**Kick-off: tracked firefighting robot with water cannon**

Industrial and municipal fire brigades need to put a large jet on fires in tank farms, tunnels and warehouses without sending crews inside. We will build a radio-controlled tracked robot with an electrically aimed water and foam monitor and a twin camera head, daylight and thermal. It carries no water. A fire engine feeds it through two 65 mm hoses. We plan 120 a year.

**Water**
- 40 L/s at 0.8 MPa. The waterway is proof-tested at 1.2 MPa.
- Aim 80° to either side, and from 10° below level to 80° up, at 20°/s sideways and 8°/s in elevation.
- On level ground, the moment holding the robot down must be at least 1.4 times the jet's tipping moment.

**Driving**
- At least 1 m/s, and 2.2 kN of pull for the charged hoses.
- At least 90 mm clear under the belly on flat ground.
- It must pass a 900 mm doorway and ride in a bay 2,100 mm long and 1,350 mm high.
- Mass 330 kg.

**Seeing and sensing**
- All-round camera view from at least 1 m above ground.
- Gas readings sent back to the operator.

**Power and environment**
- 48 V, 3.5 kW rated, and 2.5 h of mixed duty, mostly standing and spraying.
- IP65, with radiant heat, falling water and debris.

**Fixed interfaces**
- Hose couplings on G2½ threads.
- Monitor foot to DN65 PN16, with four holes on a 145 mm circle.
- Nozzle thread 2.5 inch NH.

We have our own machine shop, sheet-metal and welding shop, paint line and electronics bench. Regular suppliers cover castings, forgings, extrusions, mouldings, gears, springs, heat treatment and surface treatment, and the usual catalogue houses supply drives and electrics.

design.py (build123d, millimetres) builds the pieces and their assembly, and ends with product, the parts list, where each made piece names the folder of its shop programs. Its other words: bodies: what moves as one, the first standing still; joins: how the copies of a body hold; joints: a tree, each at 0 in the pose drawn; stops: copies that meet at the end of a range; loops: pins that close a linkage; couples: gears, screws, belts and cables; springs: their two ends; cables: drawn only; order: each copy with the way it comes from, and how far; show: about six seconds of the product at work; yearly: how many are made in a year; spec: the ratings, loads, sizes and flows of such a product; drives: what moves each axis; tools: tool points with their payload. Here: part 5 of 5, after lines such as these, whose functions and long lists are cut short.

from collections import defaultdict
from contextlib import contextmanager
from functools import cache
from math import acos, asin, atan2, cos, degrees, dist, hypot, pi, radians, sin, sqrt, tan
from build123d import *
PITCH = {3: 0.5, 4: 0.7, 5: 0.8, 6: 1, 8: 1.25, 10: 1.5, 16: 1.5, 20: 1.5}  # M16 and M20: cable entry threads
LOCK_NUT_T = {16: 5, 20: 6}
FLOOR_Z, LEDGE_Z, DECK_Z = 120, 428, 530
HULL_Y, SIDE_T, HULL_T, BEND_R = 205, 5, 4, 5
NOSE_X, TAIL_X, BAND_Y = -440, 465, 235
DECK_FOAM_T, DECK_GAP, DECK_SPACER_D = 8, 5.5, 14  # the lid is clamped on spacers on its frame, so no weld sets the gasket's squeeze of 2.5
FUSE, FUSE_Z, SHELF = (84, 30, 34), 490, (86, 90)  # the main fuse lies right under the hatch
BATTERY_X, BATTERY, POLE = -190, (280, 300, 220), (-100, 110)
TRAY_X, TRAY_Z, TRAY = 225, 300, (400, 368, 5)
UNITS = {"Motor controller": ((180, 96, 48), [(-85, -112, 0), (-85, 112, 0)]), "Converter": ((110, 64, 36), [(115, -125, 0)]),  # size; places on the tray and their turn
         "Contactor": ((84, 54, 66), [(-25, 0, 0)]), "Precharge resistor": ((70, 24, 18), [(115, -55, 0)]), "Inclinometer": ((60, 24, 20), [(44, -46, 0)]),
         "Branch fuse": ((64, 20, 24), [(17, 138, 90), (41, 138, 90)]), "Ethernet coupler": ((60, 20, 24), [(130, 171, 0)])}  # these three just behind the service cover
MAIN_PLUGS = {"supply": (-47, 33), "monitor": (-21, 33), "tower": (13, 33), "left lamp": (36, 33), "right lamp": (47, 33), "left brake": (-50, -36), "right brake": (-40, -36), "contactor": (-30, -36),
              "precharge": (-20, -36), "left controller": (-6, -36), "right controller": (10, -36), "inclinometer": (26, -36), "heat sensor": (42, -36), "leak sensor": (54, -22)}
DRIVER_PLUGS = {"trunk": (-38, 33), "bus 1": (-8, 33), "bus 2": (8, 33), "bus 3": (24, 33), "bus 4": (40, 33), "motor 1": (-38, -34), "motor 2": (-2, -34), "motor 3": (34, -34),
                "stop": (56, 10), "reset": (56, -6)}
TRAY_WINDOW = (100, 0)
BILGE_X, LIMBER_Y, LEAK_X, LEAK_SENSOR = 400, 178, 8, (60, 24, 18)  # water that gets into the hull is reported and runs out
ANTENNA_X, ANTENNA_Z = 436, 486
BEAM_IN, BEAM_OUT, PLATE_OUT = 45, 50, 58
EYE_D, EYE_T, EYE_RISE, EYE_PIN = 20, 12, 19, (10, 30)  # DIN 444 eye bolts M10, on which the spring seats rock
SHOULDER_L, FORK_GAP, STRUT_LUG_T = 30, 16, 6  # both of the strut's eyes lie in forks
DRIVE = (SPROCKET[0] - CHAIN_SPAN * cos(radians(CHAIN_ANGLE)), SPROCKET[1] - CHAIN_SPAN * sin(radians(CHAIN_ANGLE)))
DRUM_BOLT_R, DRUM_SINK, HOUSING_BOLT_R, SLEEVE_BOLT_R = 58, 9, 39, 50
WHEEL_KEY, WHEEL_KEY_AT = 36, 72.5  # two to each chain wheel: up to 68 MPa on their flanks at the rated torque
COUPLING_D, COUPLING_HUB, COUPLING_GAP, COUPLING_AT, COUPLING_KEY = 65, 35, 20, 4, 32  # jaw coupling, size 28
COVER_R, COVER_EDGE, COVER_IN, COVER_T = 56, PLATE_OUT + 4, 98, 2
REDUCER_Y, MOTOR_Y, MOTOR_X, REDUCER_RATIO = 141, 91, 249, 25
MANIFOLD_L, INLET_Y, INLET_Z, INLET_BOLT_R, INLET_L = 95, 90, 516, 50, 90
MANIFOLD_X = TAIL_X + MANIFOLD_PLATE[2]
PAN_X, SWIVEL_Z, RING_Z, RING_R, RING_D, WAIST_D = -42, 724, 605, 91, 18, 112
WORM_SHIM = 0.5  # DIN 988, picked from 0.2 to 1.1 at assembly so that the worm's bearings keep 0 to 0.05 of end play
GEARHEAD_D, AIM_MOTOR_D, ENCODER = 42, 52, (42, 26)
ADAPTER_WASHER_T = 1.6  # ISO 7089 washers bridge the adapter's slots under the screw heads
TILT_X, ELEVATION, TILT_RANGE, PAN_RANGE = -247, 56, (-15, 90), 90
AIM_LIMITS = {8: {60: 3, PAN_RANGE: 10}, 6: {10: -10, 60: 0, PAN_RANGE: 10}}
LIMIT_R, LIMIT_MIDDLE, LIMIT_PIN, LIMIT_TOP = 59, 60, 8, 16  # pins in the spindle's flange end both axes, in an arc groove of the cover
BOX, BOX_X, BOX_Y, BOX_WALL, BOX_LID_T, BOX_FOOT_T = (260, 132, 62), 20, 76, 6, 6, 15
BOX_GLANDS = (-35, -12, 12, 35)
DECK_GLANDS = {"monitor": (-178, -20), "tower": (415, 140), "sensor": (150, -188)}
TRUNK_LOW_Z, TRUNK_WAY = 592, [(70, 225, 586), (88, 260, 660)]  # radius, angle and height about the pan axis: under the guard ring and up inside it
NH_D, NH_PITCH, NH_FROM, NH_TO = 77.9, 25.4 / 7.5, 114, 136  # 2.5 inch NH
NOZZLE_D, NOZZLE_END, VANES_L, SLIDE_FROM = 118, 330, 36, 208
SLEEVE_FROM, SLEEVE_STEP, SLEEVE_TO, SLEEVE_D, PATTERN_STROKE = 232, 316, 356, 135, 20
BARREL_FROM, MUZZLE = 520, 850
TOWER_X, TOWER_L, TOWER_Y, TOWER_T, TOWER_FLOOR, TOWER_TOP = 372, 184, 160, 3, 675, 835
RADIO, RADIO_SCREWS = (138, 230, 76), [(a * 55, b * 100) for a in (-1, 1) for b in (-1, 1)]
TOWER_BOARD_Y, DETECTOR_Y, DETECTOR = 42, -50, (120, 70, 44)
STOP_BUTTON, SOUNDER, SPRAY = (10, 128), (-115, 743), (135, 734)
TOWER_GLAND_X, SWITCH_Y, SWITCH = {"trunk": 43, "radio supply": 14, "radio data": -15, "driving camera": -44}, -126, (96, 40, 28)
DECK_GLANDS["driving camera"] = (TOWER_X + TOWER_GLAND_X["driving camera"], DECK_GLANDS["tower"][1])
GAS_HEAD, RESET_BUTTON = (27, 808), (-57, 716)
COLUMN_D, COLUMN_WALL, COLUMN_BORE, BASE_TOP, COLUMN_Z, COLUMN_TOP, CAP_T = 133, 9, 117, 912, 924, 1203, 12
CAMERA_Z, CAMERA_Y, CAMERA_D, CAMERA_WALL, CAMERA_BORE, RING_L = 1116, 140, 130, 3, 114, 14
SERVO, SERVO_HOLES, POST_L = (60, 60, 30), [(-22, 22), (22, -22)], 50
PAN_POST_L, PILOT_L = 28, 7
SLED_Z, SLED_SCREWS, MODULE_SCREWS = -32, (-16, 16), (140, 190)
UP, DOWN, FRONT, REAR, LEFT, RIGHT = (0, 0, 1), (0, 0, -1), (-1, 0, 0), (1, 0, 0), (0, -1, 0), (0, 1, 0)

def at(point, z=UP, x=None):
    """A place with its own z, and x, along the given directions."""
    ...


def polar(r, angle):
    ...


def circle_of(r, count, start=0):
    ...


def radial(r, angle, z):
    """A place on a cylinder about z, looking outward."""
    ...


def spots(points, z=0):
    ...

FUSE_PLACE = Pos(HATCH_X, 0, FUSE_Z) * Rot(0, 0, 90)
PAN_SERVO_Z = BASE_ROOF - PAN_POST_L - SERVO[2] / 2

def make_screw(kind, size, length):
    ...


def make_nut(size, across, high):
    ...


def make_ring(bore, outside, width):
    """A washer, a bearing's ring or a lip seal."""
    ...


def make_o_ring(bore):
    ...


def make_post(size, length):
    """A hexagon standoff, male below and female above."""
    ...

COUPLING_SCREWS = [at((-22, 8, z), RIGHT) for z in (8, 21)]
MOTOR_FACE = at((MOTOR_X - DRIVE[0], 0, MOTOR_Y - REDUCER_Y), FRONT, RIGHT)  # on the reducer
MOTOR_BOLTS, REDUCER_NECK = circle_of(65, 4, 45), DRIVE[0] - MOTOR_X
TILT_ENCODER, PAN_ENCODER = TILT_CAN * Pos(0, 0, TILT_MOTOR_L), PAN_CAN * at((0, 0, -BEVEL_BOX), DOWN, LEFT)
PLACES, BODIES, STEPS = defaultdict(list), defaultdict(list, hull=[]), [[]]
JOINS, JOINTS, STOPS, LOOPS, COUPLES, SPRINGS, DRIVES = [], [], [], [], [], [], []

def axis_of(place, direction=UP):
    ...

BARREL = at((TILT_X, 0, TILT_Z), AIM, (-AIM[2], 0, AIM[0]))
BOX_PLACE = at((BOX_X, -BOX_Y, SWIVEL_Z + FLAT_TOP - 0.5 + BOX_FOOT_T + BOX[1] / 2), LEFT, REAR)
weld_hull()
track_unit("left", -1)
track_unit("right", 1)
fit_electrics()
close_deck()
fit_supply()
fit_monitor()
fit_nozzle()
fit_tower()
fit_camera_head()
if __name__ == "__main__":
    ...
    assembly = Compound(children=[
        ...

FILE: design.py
        *[place * make_nut(8, 14, 6.5) for place in PLACES["Weld nut M8"]],  # Weld nut M8
        *[place * make_o_ring(112) for place in PLACES["O-ring 112x3"]],  # O-ring 112x3
        *[place * make_o_ring(63) for place in PLACES["O-ring 63x3"]],  # O-ring 63x3
        *[place * make_o_ring(109) for place in PLACES["O-ring 109x3"]],  # O-ring 109x3
        *[place * make_o_ring(67) for place in PLACES["O-ring 67x3"]],  # O-ring 67x3
        *[place * make_o_ring(71) for place in PLACES["O-ring 71x3"]],  # O-ring 71x3
        *[place * make_o_ring(79) for place in PLACES["O-ring 79x3"]],  # O-ring 79x3
        *[place * make_screw("Set", 5, 6) for place in PLACES["Set screw M5x6"]],  # Set screw M5x6
        *[place * make_screw("Set", 6, 8) for place in PLACES["Set screw M6x8"]],  # Set screw M6x8
        *[place * make_screw("Set", 10, 10) for place in PLACES["Set screw M10x10"]],  # Set screw M10x10
        *[place * make_post(3, 8) for place in PLACES["Standoff M3x8"]],  # Standoff M3x8
        *[place * make_post(5, 28) for place in PLACES["Standoff M5x28"]],  # Standoff M5x28
        *[place * make_post(5, COVER_IN - PLATE_OUT) for place in PLACES["Standoff M5x40"]],  # Standoff M5x40
        *[place * make_post(5, 50) for place in PLACES["Standoff M5x50"]],  # Standoff M5x50
        *[place * make_screw("Sunk", 4, 20) for place in PLACES["Sunk screw M4x20"]],  # Sunk screw M4x20
        *[place * make_screw("Sunk", 5, 30) for place in PLACES["Sunk screw M5x30"]],  # Sunk screw M5x30
        *[place * make_screw("Sunk", 6, 14) for place in PLACES["Sunk screw M6x14"]],  # Sunk screw M6x14
        *[place * make_screw("Sunk", 6, 16) for place in PLACES["Sunk screw M6x16"]],  # Sunk screw M6x16
        *[place * make_screw("Sunk", 6, 20) for place in PLACES["Sunk screw M6x20"]],  # Sunk screw M6x20
        *[place * make_screw("Sunk", 8, 20) for place in PLACES["Sunk screw M8x20"]],  # Sunk screw M8x20
        *[place * make_screw("Sunk", 8, 30) for place in PLACES["Sunk screw M8x30"]],  # Sunk screw M8x30
        *[place * make_ring(10.5, 20, 2) for place in PLACES["Washer M10"]],  # Washer M10
        *[place * make_ring(17, 30, 3) for place in PLACES["Washer M16"]],  # Washer M16
        *[place * make_ring(6.4, 12, ADAPTER_WASHER_T) for place in PLACES["Washer M6"]],  # Washer M6
    ])

RED, BLACK, GREY, STEEL = "#c8101a paint", "black paint", "#55524f paint", "stainless steel"
S235, C45, AL, CAST, INOX = "mild steel S235", "steel C45", "aluminium 6061-T6", "aluminium A356", "stainless steel 304"


def made(material, finish, *names):
    return {name: {"folder": name.lower().replace(" ", "_"), "material": material, "finish": finish} for name in names}


def bought(what, finish, grams, *threads, material="steel", **more):
    return {"bought": what, "finish": finish, "material": material, "grams": grams, **({"threads": list(threads)} if threads else {}), **more}


def thread(male, d, place, length, pitch=None):
    return {"male": male, "d": d, "pitch": pitch or PITCH[d], "from": tuple(place.position), "to": tuple((place * Pos(0, 0, -length)).position)}


def stem(d, length):
    return thread(True, d, Pos(), length)


def standard(name):
    """Screws, nuts, washers, O-rings and bearings go by their names."""
    kind, *_, size = name.split()
    norms = {"Cap": "ISO4762", "Button": "ISO7380", "Sunk": "ISO10642", "Hex": "ISO4017", "Set": "ISO4026", "Nut": "ISO4032", "Thin": "ISO4035", "Nyloc": "ISO7040", "Washer": "ISO7089", "O-ring": "ORING"}
    return {"bought": "BEARING " + name.split()[1] if kind == "Bearing" else f"{norms[kind]} {size}" + (" A2 with locking patch" if "screw" in name else "" if kind == "O-ring" else " stainless")}


MOTOR = "brushless motor 48 V 1.5 kW 3000 rpm with Hall sensors, spring-applied brake 24 V and encoder"
REDUCER, STRUT = "right-angle planetary reducer 25:1, 120 N m", "spring damper strut 133 x 23, 120 N/mm, 220 N preload"
PAN_MOTOR, TILT_MOTOR = "right-angle planetary gear motor 24 V 90 W 240 rpm with multi-turn absolute encoder, IP67", "planetary gear motor 24 V 45 W 90 rpm with multi-turn absolute encoder, IP67"
ACTUATOR, SERVO_UNIT = "screw actuator 24 V 20 W 500 N, 20 stroke, with potentiometer, IP67", "worm gear motor 24 V 15 W 12 N m with hollow output and absolute encoder"
COUPLING, JAW_COUPLING = "claw hose coupling 65 mm, G2½", "flexible jaw coupling size 28, 160 N m rated and 320 peak, keyed clamping hubs bore 30"

PIECES = {
    **made(S235, RED, "Hull pan", "Hull side", "Service side", "Hull rib", "Service cover", "Tower post", "Tow bar", "Ledge", "Front band", "Rear band", "Side band", "Guard bow", "Visor", "Fuse shelf", "Deck frame", "Deck lid", "Deck beam", "Bulkhead", "Battery tray", "Tray rail",
           "Cover face", "Cover rim", "Hose guard", "Tower side", "Tower wrap", "Tower frame", "Tower lid"),
    **made(S235, "zinc steel", "Battery clamp"),
    **made(S235, "#2b2a29 paint", "Beam plate", "Beam top", "Strut lug", "Frame spacer"),
    **made("foam", "black foam", "Battery pad", "Deck gasket", "Hatch gasket", "Service gasket", "Tower gasket", "Box gasket"),  # closed-cell EPDM
    **made("FR4", "green plastic", "Main board", "Driver board"),
    **made(AL, "aluminium", "Side plate", "Equipment tray", "Bearing housing", "Pilot housing", "Eccentric housing", "Drive sleeve", "Box lid", "Pattern sleeve", "Joint sleeve", "Supply pipe", "Stream straightener"),
    **made(AL, GREY, "Swing arm", "Rocker", "Right rocker", "Idler slider", "Roller bracket", "Road wheel", "Return roller", "Idler wheel", "Lead wheel", "Sprocket drum", "Pivot cap"),
    **made(AL, "anodised aluminium", "Spring guide"),
    **made(C45, "zinc steel", "Frame standoff", "Axle", "Shaft cap"),
    **made("alloy steel 42CrMo4", "zinc steel", "Pivot pin", "Rocker pin"),
    **made("stainless steel 420", STEEL, "Worm"),
    **made(C45, "blackened steel", "Sprocket disc"),
    **made("alloy steel 42CrMo4", "blackened steel", "Drive shaft", "Sprocket shaft"),
    **made("phosphor bronze", "bronze", "Pivot bush"),
    **made("spring steel", BLACK, "Spring"),
    **made(CAST, RED, "Gooseneck", "Outlet elbow", "Deck elbow", "Manifold"),
    **made(AL, RED, "Manifold plate", "Pedestal", "Ring spoke", "Swivel spindle", "Swivel cover", "Swivel housing", "Handle"),
    **made("aluminium 7075-T6", "anodised aluminium", "Worm wheel"),
    **made(AL, "#1c1c1e paint", "Worm case", "Case plate", "Worm cover", "Box foot", "Monitor box", "Nozzle adapter", "Nozzle body"),
    **made(AL, "#333436 paint", "Foam collar", "Foam cone", "Foam throat", "Foam barrel"),
    **made(INOX, STEEL, "Spring seat", "Hatch", "Inlet", "Baffle stem", "Camera base", "Pan shaft", "Column floor", "Camera column", "Column cap", "Bearing cup", "Tilt shaft",
           "Camera housing", "Housing ring", "Housing boss", "Bezel", "Housing cap", "Camera sled", "Sun shield"),
    **made(AL, "aluminium", "Plate tie"),
    "Track": bought("rubber track 130 x 60 x 41, flame-retardant, steel-cored", "#4a4846 rubber", 9500, material="rubber"),  # pitch at the cords, 3.5 over the drums
    "Chain": bought("duplex roller chain 08B-2, 48 links", "blackened steel", 825),
    "Drive chain wheel": bought("duplex chain sprocket 08B-2, 18 teeth, bore 30 with two keyways", "blackened steel", 690),
    "Chain wheel": bought("duplex chain sprocket 08B-2, 21 teeth, bore 30 with two keyways", "blackened steel", 850),
    "Coupling": bought(JAW_COUPLING, "blackened steel", 720, *[thread(False, 6, p * Pos(0, 0, -9), 20) for p in COUPLING_SCREWS]), "Coupling spider": bought(JAW_COUPLING, "red plastic", 30, material="TPU"),
    "Strut body": bought(STRUT, BLACK, 330), "Strut rod": bought(STRUT, "chrome", 110),
    "Reducer": bought(REDUCER, "grey paint", 5200, *[thread(False, 8, p, 20) for p in spots(circle_of(SLEEVE_BOLT_R, 4, 45))], *[thread(False, 8, MOTOR_FACE * p, 14) for p in spots(MOTOR_BOLTS)]),
    "Reducer input": bought(REDUCER, "steel", 450), "Reducer output": bought(REDUCER, "steel", 900),
    "Track motor": bought(MOTOR, BLACK, 4600), "Track rotor": bought(MOTOR, "steel", 1900), "Track brake": bought(MOTOR, "zinc steel", 1400), "Track encoder": bought(MOTOR, "black plastic", 150),
    "Battery": bought("lithium iron phosphate battery 48 V 60 Ah, 120 A and 200 A for 30 s, with protection board, thermistors and pole covers", "blue paint", 30000),
    "Motor controller": bought("brushless motor controller 48 V 80 A, RS-485, IP65", "aluminium", 1000, material="aluminium"),
    "Converter": bought("DC/DC converter 48 V to 24 V 20 A", "aluminium", 450, material="aluminium"),
    "Contactor": bought("sealed contactor 48 V 200 A, coil 24 V, with terminal covers", "black plastic", 450, material="plastic"),
    "Fuse": bought("fuse 175 A 80 V in its covered holder", "black plastic", 120, material="plastic"),
    "Branch fuse": bought("blade fuse 20 A 58 V in its covered holder", "black plastic", 30, material="plastic"),
    "Precharge resistor": bought("precharge resistor 47 ohm 50 W with relay", "brass", 70, material="aluminium"),
    "Inclinometer": bought("two-axis inclinometer 24 V 0.5 W, RS-485", "black plastic", 40, material="plastic"),
    "Ethernet coupler": bought("RJ45 coupler Cat 5e, shielded, on a foot", "grey plastic", 25, material="plastic"),
    "Leak sensor": bought("water leak sensor 24 V 0.5 W, RS-485, IP68", "white plastic", 30, material="plastic"),
    "Pressure transmitter": bought("pressure transmitter 16 bar, 24 V 0.5 W, RS-485, IP67", STEEL, 110, stem(16, 10), material="stainless steel"),
    "Ethernet switch": bought("five-port Ethernet switch 24 V 15 W, 100 Mbit/s, with power over Ethernet", "grey paint", 160, material="aluminium"),
    "Gas detector": bought("six-gas detector 24 V 3 W with pump", "grey plastic", 450, material="plastic"),
    "Radio": bought("data and video radio 24 V 20 W, 30 Mbit/s, Ethernet and RS-485, IP67", "#5d5a32 paint", 2200, *[thread(False, 5, p, 12) for p in spots(RADIO_SCREWS)], material="aluminium"),
    "Lamp": bought("LED lamp 24 V 10 W, IP67", "white plastic", 90, stem(20, 16), material="aluminium"),
    "Driving camera": bought("network driving camera 2 W, power over Ethernet, IP67", BLACK, 70, stem(20, 30), material="aluminium"),
    "Charging socket": bought("charging socket 60 V 20 A with cap, IP67", "white plastic", 90, stem(20, 20), material="plastic"),
    "Isolator": bought("battery isolator switch 48 V 200 A, IP67", "red plastic", 140, stem(20, 24), material="plastic"),
    "Stop button": bought("emergency stop switch 24 V 6 A, mushroom head, IP67", "red plastic", 60, stem(20, 28), material="plastic"),
    "Reset button": bought("push switch 24 V 2 A, IP67", "black plastic", 25, stem(16, 20), material="plastic"),
    "Sounder": bought("sounder 24 V 2 W, IP67", "grey paint", 60, stem(16, 12), material="aluminium"),
    "Heat sensor": bought("infrared heat sensor 24 V 1 W, flameproof", "grey paint", 520, stem(16, 12), material="aluminium"),
    "Gas head": bought("gas sampling head with filter", "white plastic", 170, stem(16, 10), material="plastic"),
    **{f"Lock nut M{d}": bought(f"gland lock nut M{d} x 1.5", "brass", d * t / 14, thread(False, d, Pos(0, 0, t), t), material="brass") for d, t in LOCK_NUT_T.items()},
    "Antenna": bought("whip antenna with side mount and outside TNC socket", BLACK, 160, stem(16, 12)),
    "Spray head": bought("cooling spray nozzle with hose tail", "brass", 110, stem(16, 8), material="brass"),
    "Spray tee": bought("hose tee M16 x 1.5", "brass", 90, stem(16, 10), material="brass"),
    "Gas outlet": bought("sintered flame-arresting vent M16 x 1.5 with hose tail", STEEL, 40, stem(16, 10), material="stainless steel"),
    "Drain valve": bought("automatic drain valve M16 x 1.5, 16 bar, shuts at 0.4 bar", "brass", 80, stem(16, 10), material="brass"),
    "Bilge valve": bought("one-way enclosure drain M16 x 1.5, IP66", STEEL, 35, stem(16, 9.5), material="stainless steel"),
    "Limit pin": {"bought": f"ISO2338 {LIMIT_PIN}x{LIMIT_TOP}"}, "Seat pin": {"bought": f"ISO2338 {EYE_PIN[0]}x{EYE_PIN[1]}"},
    **{f"Eye bolt M10x{n}": bought(f"eye bolt DIN 444 LB M10 x {n}, A2", STEEL, 16 + n * 0.5, thread(True, 10, Pos(0, 0, -12), n - 12), material="stainless steel") for n in (25, 35)},
    "Lock screw": bought("set screw M6 x 18 with nylon tip, stainless", STEEL, 3, stem(6, 18), material="stainless steel"),
    "Dog screw": bought("dog-point set screw ISO 4028 M6 x 10, A2 with locking patch", STEEL, 1.5, stem(6, 7), material="stainless steel"),
    **{f"{name} guide strip": bought("PTFE guide strip 6.3 x 1.5, cut to length", "brown plastic", grams, material="PTFE", flexible=True) for name, grams in (("Nose", 5), ("Sleeve", 8))},
    "Tagged plug": bought("knurled plug M6 with brass tag", "brass", 25, stem(6, 8), material="brass"),
    **{f"Spacer M{d}": bought(f"spacer sleeve for M{d}, {2 * d} x 2", STEEL, d * d / 28, material="stainless steel") for d in (3, 4, 5)},
    "Spacer M8": bought(f"spacer sleeve for M8, {DECK_SPACER_D} x {DECK_GAP}", STEEL, 4, material="stainless steel"),
    "Worm shim": bought(f"shim ring DIN 988 20 x 28 x {WORM_SHIM}", "steel", 1.2),
    "Weld nut M8": bought("hexagon weld nut DIN 929 M8", RED, 6, thread(False, 8, Pos(0, 0, 6.5), 6.5)),
    "Earthing screw": bought("earthing screw M6 with clamp washer", "brass", 12, stem(6, 8), material="brass"),
    "Grease nipple": bought("grease nipple M6", "zinc steel", 3, stem(6, 6)),
    "Gland": {"bought": "GLAND M16", "finish": "black plastic"},
    "Tow eye": bought("forged tow eye, 10 kN", BLACK, 420),
    "Hose coupling": bought(COUPLING, RED, 450, thread(False, 75.2, Pos(0, 0, 18), 18, 2.309), material="aluminium"), "Coupling claws": bought(COUPLING, "aluminium", 70, material="aluminium"),
    "Check valve": bought("cartridge check valve DN65", STEEL, 280, material="stainless steel"),
    "Pan gear motor": bought(PAN_MOTOR, BLACK, 1850), "Pan gear motor output": bought(PAN_MOTOR, "steel", 25),
    "Tilt gear motor": bought(TILT_MOTOR, RED, 1300), "Tilt gear motor output": bought(TILT_MOTOR, "steel", 25),
    "Actuator": bought(ACTUATOR, "#1c1c1e paint", 950, material="aluminium"), "Actuator rod": bought(ACTUATOR, STEEL, 50),
    "Ball knob": bought("ball knob 36 with stud M10", "black plastic", 55, thread(True, 10, Pos(0, 0, 28), 28)),
    "Nozzle gasket": bought("hose gasket 2.5 inch NH, EPDM", "black rubber", 5, material="rubber EPDM"),  # 3 thick, and drawn squeezed
    "Camera servo": bought(SERVO_UNIT, "zinc steel", 480, *[thread(False, 5, at((x, SERVO[1] / 2, -8), RIGHT), 9) for x in (-12, 12)]),
    "Camera servo output": bought(SERVO_UNIT, "steel", 120, thread(False, 5, radial(16, 0, -20), 5)),
    "Window": bought("window 100 x 8, toughened glass", "clear", 160, material="glass"),
    "Infrared window": bought("window 100 x 8, germanium, hard-coated", "#8a8088 paint", 335, material="germanium"),
    "Daylight camera": bought("network zoom camera module 5 W, power over Ethernet", "grey paint", 300, *[thread(False, 4, at((SLED_Z + 2, 0, -z), FRONT), 8) for z in MODULE_SCREWS], material="aluminium"),
    "Thermal imager": bought("network thermal imaging module 3 W, power over Ethernet", "grey paint", 280, *[thread(False, 4, at((SLED_Z + 2, 0, -z), FRONT), 8) for z in MODULE_SCREWS], material="aluminium"),
    "Shoulder screw": bought(f"shoulder screw ISO 7379 10 x {SHOULDER_L}, M8", "blackened steel", 34, stem(8, 13)),
    **{f"Standoff M{d}x{n}": bought(f"hexagon standoff M{d} x {n}, male-female", "zinc steel", d * d * n / 60, stem(d, d + 2), thread(False, d, Pos(0, 0, n), min(3 * d, n - 1))) for d, n in ((3, 8), (5, PAN_POST_L), (5, COVER_IN - PLATE_OUT), (5, POST_L))},
    **{f"Key {w}x{h}x{n}": bought(f"parallel key DIN 6885 {w} x {h} x {n}", "steel", round(w * h * n / 135, 1)) for w, h, n in ((8, 7, 70), (8, 7, WHEEL_KEY), (8, 7, COUPLING_KEY), (6, 6, 16))},
    **{f"Circlip {d}": bought(f"circlip DIN {norm} {d}", "blackened steel", grams, material="spring steel", flexible=True) for d, norm, grams in ((42, 472, 5), (80, 471, 27), (25, 471, 2))},
    **{f"Lip seal {size}": bought(f"lip seal {size}x7 NBR", "black rubber", grams, material="rubber NBR") for size, grams in (("30x47", 14), ("20x32", 7))},
    **{f"Bearing {code} {ring}": bought(f"{kind} bearing {code}-2RS", "steel", grams) for code, kind, grams in (("6006", "ball", 60), ("7001", "angular contact ball", 9), ("7004", "angular contact ball", 33), ("3816", "double-row angular ball", 115)) for ring in ("inner", "outer")},
}
PIECES |= {name: standard(name) for name in PLACES if name not in PIECES}
PIECES["Washer M6"]["finish"] = STEEL
PIECES["Inlet"]["threads"] = [thread(True, 75.2, Pos(0, 0, INLET_L + 24), 18, 2.309)]
PIECES["Nozzle adapter"]["threads"] = [thread(True, NH_D, Pos(0, 0, NH_TO - 2), NH_TO - 2 - NH_FROM, NH_PITCH)]
PIECES["Nozzle body"]["threads"] = [thread(False, NH_D, Pos(0, 0, NH_TO - 6), NH_TO - 6 - NH_FROM, NH_PITCH)]

def cable(d, finish, *route):
    """A lead along a route of corners, each bent to four diameters; a body's name in the route holds for the points after it."""
    body, corners = "hull", []
    for item in route:
        body = item if isinstance(item, str) else body
        corners += [] if isinstance(item, str) else [(body, item.position if isinstance(item, Location) else Vector(item))]
    legs = [b[1] - a[1] for a, b in zip(corners, corners[1:])]
    through = [(*corners[0], legs[0])]
    for k, ((body, p), a, b) in enumerate(zip(corners[1:], legs, legs[1:])):
        cut = min(max(4 * d * tan(radians(a.get_angle(b) / 2)), d), a.length * (0.48 if k else 0.9), b.length * (0.48 if k < len(legs) - 2 else 0.9))
        through += [(body, p - a.normalized() * cut, a), (body, p + b.normalized() * cut, b)]
    return {"d": d, "finish": finish, "through": [[body, tuple(p), tuple(way.normalized())] for body, p, way in [*through, (*corners[-1], legs[-1])]]}


def terminal(piece, along, copy_number=1):
    """A terminal on top of a unit on the tray."""
    return (PLACES[piece][copy_number - 1] * Pos(along, 0, UNITS[piece][0][2])).position


def above(point, z):
    return Vector(point.X, point.Y, z)


def bridge(d, finish, start, end, z, *via):
    """A lead that rises from one terminal to the height z and drops onto another."""
    return cable(d, finish, start, above(start, z), *[(*p, z) for p in via], above(end, z), end)


def plug(board, name, rise, copy_number=1):
    """The start of a lead at a board's socket."""
    place = PLACES[board][copy_number - 1] * Pos(*(MAIN_PLUGS if board == "Main board" else DRIVER_PLUGS)[name], 1.6)
    return place.position, (place * Pos(0, 0, rise)).position


def tail(piece, *depths, copy_number=1):
    """Points on the axis of a fitting's stem."""
    return [PLACES[piece][copy_number - 1] * Pos(0, 0, -depth) for depth in depths]


LIVE, LEAD_BLACK, ETHERNET, MAIN_LEAD = "red plastic", "black rubber", "blue plastic", 11
PLUS, MINUS = (Vector(BATTERY_X + POLE[0], s * POLE[1], FLOOR_Z + HULL_T + 3 + BATTERY[2] + 14) for s in (-1, 1))


def hull_cables():
    main, switch, charger = (lambda name, rise=60: plug("Main board", name, rise)), PLACES["Isolator"][0], PLACES["Charging socket"][0]
    leak = Vector(LEAK_X, 0, FLOOR_Z + HULL_T + LEAK_SENSOR[2])
    lug = lambda s, out: FUSE_PLACE * Pos(s * (FUSE[0] / 2 - 13 + out), 0, FUSE[2] / 2)
    leads = [cable(MAIN_LEAD, LIVE, PLUS, above(PLUS, 425), lug(-1, 75), lug(-1, 0)),
             cable(MAIN_LEAD, LIVE, lug(1, 0), lug(1, 60), (-270, 72, 404), (200, 62, 418), (330, 110, 410), switch * Pos(-6, 0, -85), switch * Pos(-6, 0, -24)),
             cable(MAIN_LEAD, LIVE, terminal("Contactor", 18), above(terminal("Contactor", 18), 418), (310, 20, 418), (335, 182, 395), switch * Pos(6, 0, -72), switch * Pos(6, 0, -24)),
             bridge(MAIN_LEAD, LEAD_BLACK, MINUS, terminal("Motor controller", -62, 2), 408),
             bridge(MAIN_LEAD, LEAD_BLACK, terminal("Motor controller", -48), terminal("Motor controller", -48, 2), 398, (125, -30), (125, 30)),
             cable(5, LEAD_BLACK, charger * Pos(-4, 0, -20), charger * Pos(-4, 0, -65), (250, -150, 396), above(terminal("Motor controller", -20), 396), terminal("Motor controller", -20)),
             cable(5, LIVE, charger * Pos(4, 0, -20), charger * Pos(4, 0, -55), (410, -20, 366), (300, 56, 366), above(terminal("Branch fuse", -10, 2), 366), terminal("Branch fuse", -10, 2)),
             cable(5, LIVE, terminal("Branch fuse", 10, 2), above(terminal("Branch fuse", 10, 2), 372), switch * Pos(0, 10, -60), switch * Pos(0, 7, -24)),
             bridge(5, LIVE, terminal("Contactor", 11), terminal("Branch fuse", -10), 392),
             bridge(5, LIVE, terminal("Branch fuse", 10), terminal("Converter", -28), 364, (254, 120), (254, -20)),
             cable(5, ETHERNET, terminal("Ethernet coupler", -8), above(terminal("Ethernet coupler", -8), 422), (250, 150, 422), (-330, 150, 422), *tail("Driving camera", 80, 30)),
             bridge(4, LEAD_BLACK, terminal("Motor controller", -34), terminal("Converter", -16), 378, (200, -150)),
             bridge(4, LIVE, terminal("Contactor", 6), terminal("Precharge resistor", -14), 386),
             bridge(4, LIVE, terminal("Precharge resistor", -4), terminal("Contactor", -9), 392, (260, -50)),
             bridge(6, LEAD_BLACK, terminal("Converter", 28), main("supply")[0], 372, (385, 0)),
             bridge(4, LEAD_BLACK, main("contactor")[0], terminal("Contactor", 0) + Vector(0, 6, 0), 388),
             bridge(4, LEAD_BLACK, main("precharge")[0], terminal("Precharge resistor", 10), 350),
             cable(5, LEAD_BLACK, *main("heat sensor", 70), (400, -100, 415), (150, -165, 415), *tail("Heat sensor", 60, 12)),
             bridge(4, LEAD_BLACK, main("inclinometer")[0], terminal("Inclinometer", 0), 356),
             bridge(4, LEAD_BLACK, main("leak sensor")[0], leak, 428, (360, 30), (60, 30))]
    for k, (side, s) in enumerate((("left", -1), ("right", 1)), 1):
        motor, window = PLACES["Track motor"][k - 1], Vector(TRAY_X + TRAY_WINDOW[0], s * 14, 0)
        inner = lambda z, r: Vector(motor.position.X - z, s * (MOTOR_Y - r), DRIVE[1])
        leads += [bridge(9, LIVE, terminal("Contactor", -18) + Vector(0, s * 5, 0), terminal("Motor controller", 20, k), 408),
                  bridge(4, LEAD_BLACK, main(f"{side} controller")[0], terminal("Motor controller", 44, k), 380, (290, s * 80)),
                  cable(12, "orange plastic", terminal("Motor controller", 62, k), above(terminal("Motor controller", 62, k), 402), (290, s * 40, 402), window + Vector(-25, 0, 350), window + Vector(-25, 0, 255),
                        inner(25, MOTOR_Y - 8) + Vector(0, 0, 12), inner(70, MOTOR_Y - 14), inner(95, 54)),
                  cable(4, LEAD_BLACK, *main(f"{side} brake", 30), window + Vector(15, 0, 342), window + Vector(15, 0, 284), (140, s * 25, 284), inner(160, 85), inner(160, 48)),
                  cable(5, LEAD_BLACK, terminal("Motor controller", -68, k) + Vector(0, s * 11, 0), (72, s * 123, 374), (12, s * 123, 374), (12, s * MOTOR_Y, DRIVE[1]), motor * Pos(0, 0, 206)),
                  cable(5, LEAD_BLACK, *main(f"{side} lamp", 100), (260, s * 180, 412), (-340, s * 180, 412), *tail("Lamp", 70, 16, copy_number=k))]
    return leads


def monitor_cables():
    """The guard ring keeps the trunk out of the tilt arm's sweep. Above it the trunk hangs in a loop long enough for the whole pan, and the actuator's lead in one for the whole tilt."""
    x, y = DECK_GLANDS["monitor"]
    in_ring = [Pos(PAN_X, 0, z) * Pos(*polar(r, a)) for r, a, z in TRUNK_WAY]
    gland = lambda k, out: BOX_PLACE * Pos(-BOX[0] / 2 - out, BOX_GLANDS[k], BOX[2] / 2 + 4)
    from_board = lambda name, k: ["pan", *plug("Driver board", name, 30 + 2 * k), gland(k, -32)]
    pan_end, tilt_end = (PLACES[f"{name} gear motor"][0] * encoder * Pos(ENCODER[0] / 2, 0, ENCODER[1] / 2) for name, encoder in (("Pan", PAN_ENCODER), ("Tilt", TILT_ENCODER)))
    return [cable(9, LEAD_BLACK, *plug("Main board", "monitor", 104), (200, 92, 424), (-20, 92, 424), (x, y + 30, 424), (x, y, 470), (x, y, TRUNK_LOW_Z), *in_ring,
                  "pan", (-90, -190, 690), (-185, -210, 650), (-235, -150, 770), (-218, -125, 885), gland(3, 70), gland(3, -32), *plug("Driver board", "trunk", 32)[::-1]),
            cable(7, LEAD_BLACK, *from_board("motor 1", 0), gland(0, 52), pan_end),
            cable(7, LEAD_BLACK, *from_board("motor 2", 1), gland(1, 58), (-165, -40, 875), (-160, 30, 878), (-185, 100, 880), tilt_end * Pos(50, 0), tilt_end),
            cable(6, LEAD_BLACK, *from_board("motor 3", 2), gland(2, 66), (-190, -170, 830), (-170, -185, 690), (-205, -135, 680), "tilt", BARREL * Pos(-110, 110, 70), BARREL * Pos(-100, 89, 157), BARREL * Pos(-60, 89, 157))]


def tower_cables():
    board, (x, y) = (lambda name, rise=40: plug("Driver board", name, rise, 2)), DECK_GLANDS["tower"]
    up_column = lambda dx, dy: [(TOWER_X + dx, dy, PAN_SERVO_Z - 55), "camera pan", (TOWER_X + dx, dy, COLUMN_Z + 40)]
    detector, radio_z = Vector(TOWER_X, DETECTOR_Y, TOWER_FLOOR + TOWER_T + DETECTOR[2]), TOWER_FLOOR - 55
    port = lambda k: Vector(TOWER_X + 12 * (k - 2), SWITCH_Y, TOWER_FLOOR + TOWER_T + SWITCH[2])
    through = lambda name, *heights: [(TOWER_X + TOWER_GLAND_X[name], y, z) for z in heights]
    to_radio = lambda name, z: [*through(name, z, radio_z), (TOWER_X + TOWER_GLAND_X[name], RADIO[1] / 2, radio_z)]
    side_port, gauge = Vector(TOWER_X - RESET_BUTTON[0], TOWER_Y, RESET_BUTTON[1]), tail("Pressure transmitter", -80, -52)
    leads = [cable(8, LEAD_BLACK, *plug("Main board", "tower", 120), (x, y, 465), (x, y, 728), above(board("trunk")[0], 728), board("trunk")[0]),
             cable(5, LEAD_BLACK, *board("bus 1", 30), *to_radio("radio supply", 717)),
             bridge(4, LEAD_BLACK, board("bus 2")[0], port(4), 738),
             cable(5, ETHERNET, port(1), above(port(1), 758), *to_radio("radio data", 758)),
             cable(5, ETHERNET, port(0), above(port(0), 732), *through("driving camera", 732, 440), above(terminal("Ethernet coupler", 8), 385), terminal("Ethernet coupler", 8)),
             cable(5, LEAD_BLACK, *board("bus 3", 28), side_port - Vector(0, 50, 0), side_port + Vector(0, 55, 0), above(gauge[0].position, 620), *gauge),
             bridge(4, LEAD_BLACK, board("bus 4")[0], detector + Vector(30, 0, 0), 745),
             cable(4, LEAD_BLACK, *board("stop", 60), *tail("Stop button", 75, 28)),
             cable(4, LEAD_BLACK, *board("reset", 64), (TOWER_X + 70, -100, 750), *tail("Reset button", 50, 20)),
             cable(4, LEAD_BLACK, *board("motor 3", 52), (TOWER_X, -100, SOUNDER[1]), *tail("Sounder", 45, 12)),
             cable(5, LEAD_BLACK, *board("motor 1", 70), (TOWER_X - 72, -41, 780), (TOWER_X - 72, -41, PAN_SERVO_Z), (TOWER_X - 46, -41, PAN_SERVO_Z)),
             cable(6, "clear", *tail("Gas head", 10, 50), detector + Vector(0, 0, 35), detector),
             cable(6, "clear", *tail("Gas outlet", 10, 60), detector + Vector(-30, 60, 45), detector + Vector(-30, 0, 45), detector + Vector(-30, 0, 0)),
             cable(4, LEAD_BLACK, *board("motor 2", 35), *up_column(0, -3), (TOWER_X + 28, -20, 1010), (TOWER_X + 28, 0, 1040), (TOWER_X + 28, 0, CAMERA_Z - 55))]
    for k, s in enumerate((-1, 1), 1):
        tee, head = PLACES["Spray tee"][0] * Pos(0, 0, 15), PLACES["Spray head"][k - 1] * Pos(-24, 0, 9)
        leads += [cable(4, ETHERNET, port(k + 1), above(port(k + 1), 740), (TOWER_X + s * 2.6 + 8, 1.6, 732), *up_column(s * 2.6, 1.6), (TOWER_X - 20, 25 + s * 12, 1020), (TOWER_X + s * 2.2, 32 - s * 16, CAMERA_Z - 32), "camera tilt",
                        (TOWER_X + s * 2.2, 32 + s * 2, CAMERA_Z), (TOWER_X + s * 2.2, s * (CAMERA_Y - 27), CAMERA_Z)),
                  cable(5, LEAD_BLACK, (TOWER_X + 25, s * RADIO[1] / 2, radio_z + 20), (TOWER_X + 25, s * (TOWER_Y + 25), radio_z + 20), (TOWER_X + 25, s * (BAND_Y + 10), DECK_Z + 25),
                        *[(ANTENNA_X - out, s * (BAND_Y + 22), ANTENNA_Z) for out in (45, 11)]),
                  cable(10, STEEL, tee.position + Vector(0, s * 25, 0), tee.position + Vector(0, s * 110, 0), head * Pos(-55, 0, 0), head)]
    return leads


# Rails
#   48 V, 171 A peak of the battery's 200: battery - 175 A fuse - isolator - contactor (precharged through 47 ohm) in 35 mm2 - both motor controllers in 16 mm2 each. The charging socket reaches the battery through a 20 A fuse.
#   24 V, 20 A: converter, fed after the isolator through a 20 A fuse and trimmed to 23.5 V for the bridges - main board, and from there the two trunks (2 x 2.5 mm2 on two contacts a pole, RS-485 pair, stop loop),
#   the monitor's through a 15 A fuse and the tower's through a 7.5 A fuse. 5 V, 0.5 A: a regulator on each board. The thin leads (bus sockets, lamps, stop loop) lie behind 3 A resettable fuses on the boards.
# Loads
#   track motors, 40 A rated and 80 A peak: their controllers, orange 3 x 10 mm2 with the Hall leads; encoders: 5 mm leads to the controllers; brakes, 0.8 A: main board switches
#   contactor coil and precharge relay, 0.3 A: main board switches. The coil and the brakes are fed through the stop button, so that it cuts the track drives and sets the brakes; the same loop enables all six bridges.
#   lamps, 0.4 A each: main board switch; heat sensor, inclinometer, leak sensor and both controllers' commands: main board bus sockets
#   pan motor (8 A peak) and tilt motor (4 A), each with the clock and data of its absolute encoder, and nozzle actuator (1.5 A) with its potentiometer: bridges 1 to 3 of the driver board in the monitor box
#   camera pan and tilt motors (1 A) with absolute encoders, and the sounder: bridges 1 to 3 of the driver board in the tower; radio, Ethernet switch, pressure transmitter and gas detector: its bus sockets;
#   stop and reset buttons: its own two sockets.
#   all three cameras, 7 Mbit/s together: each by its own blue Cat 5e lead, which also powers it, to the Ethernet switch, and by a fourth from there to the radio; the driving camera's parts at a coupler behind the service cover. The RS-485 pair carries commands and readings only.
#   Coaxial leads join radio and antennas outside the hull, two tubes the detector to its gas head and its outlet, and two braided hoses the manifold and the spray heads.
CABLES = hull_cables() + monitor_cables() + tower_cables()

product = {
    "name": "Tracked firefighting robot",
    "yearly": 120,
    "pieces": PIECES,
    "bodies": BODIES,
    "joins": JOINS,
    "joints": JOINTS,
    "stops": STOPS,
    "loops": LOOPS,
    "couples": COUPLES,
    "springs": SPRINGS,
    "drives": DRIVES,
    "cables": CABLES,
    "order": STEPS[0],
    "tools": [{"on": "Foam barrel-1", "at": tuple((BARREL * Pos(0, 0, MUZZLE)).position), "payload_kg": 2}],
    "show": [
        {"move": {"left drive": 240, "right drive": 240, "camera pan": 40}, "seconds": 1.5},
        {"move": {"pan": 55, "tilt": -30, "camera pan": 55, "camera tilt": 20}, "seconds": 1.5},
        {"light": True, "seconds": 0.3},
        {"move": {"pan": -55, "tilt": AIM_LIMITS[8][60] - ELEVATION, "pattern": -PATTERN_STROKE, "camera pan": -55, "camera tilt": -10}, "seconds": 2},
        {"move": {"pan": 0, "tilt": 15, "pattern": 0, "camera pan": 0, "camera tilt": 0}, "seconds": 1.2},
    ],
    "spec": {
        "grams": 330000,
        "volts": 48, "watts": 3500, "ip": 65, "run_hours": 2.5,
        "loads": [{"on": "Nozzle body-1", "newtons": 1600, "way": axis_of(BARREL, DOWN)},  # the jet's recoil at 40 L/s and 0.8 MPa
                  {"on": "Tow eye-1", "newtons": 2200, "way": REAR}, {"joint": "left drive", "newton_metres": 110},
                  *[{"in": name, "bar": 12} for name in ("Manifold-1", "Supply pipe-1", "Gooseneck-1")]],
        "flows": [{"of": "water", "bar": 8, "in": (MANIFOLD_X + MANIFOLD_L + INLET_L, INLET_Y, INLET_Z), "out": tuple((BARREL * Pos(34, 0, NOZZLE_END + 0.5)).position)}],
        "mates": [["Inlet-1", "G2 1/2"], ["Pedestal-1", "PCD 145"]],
    },
}
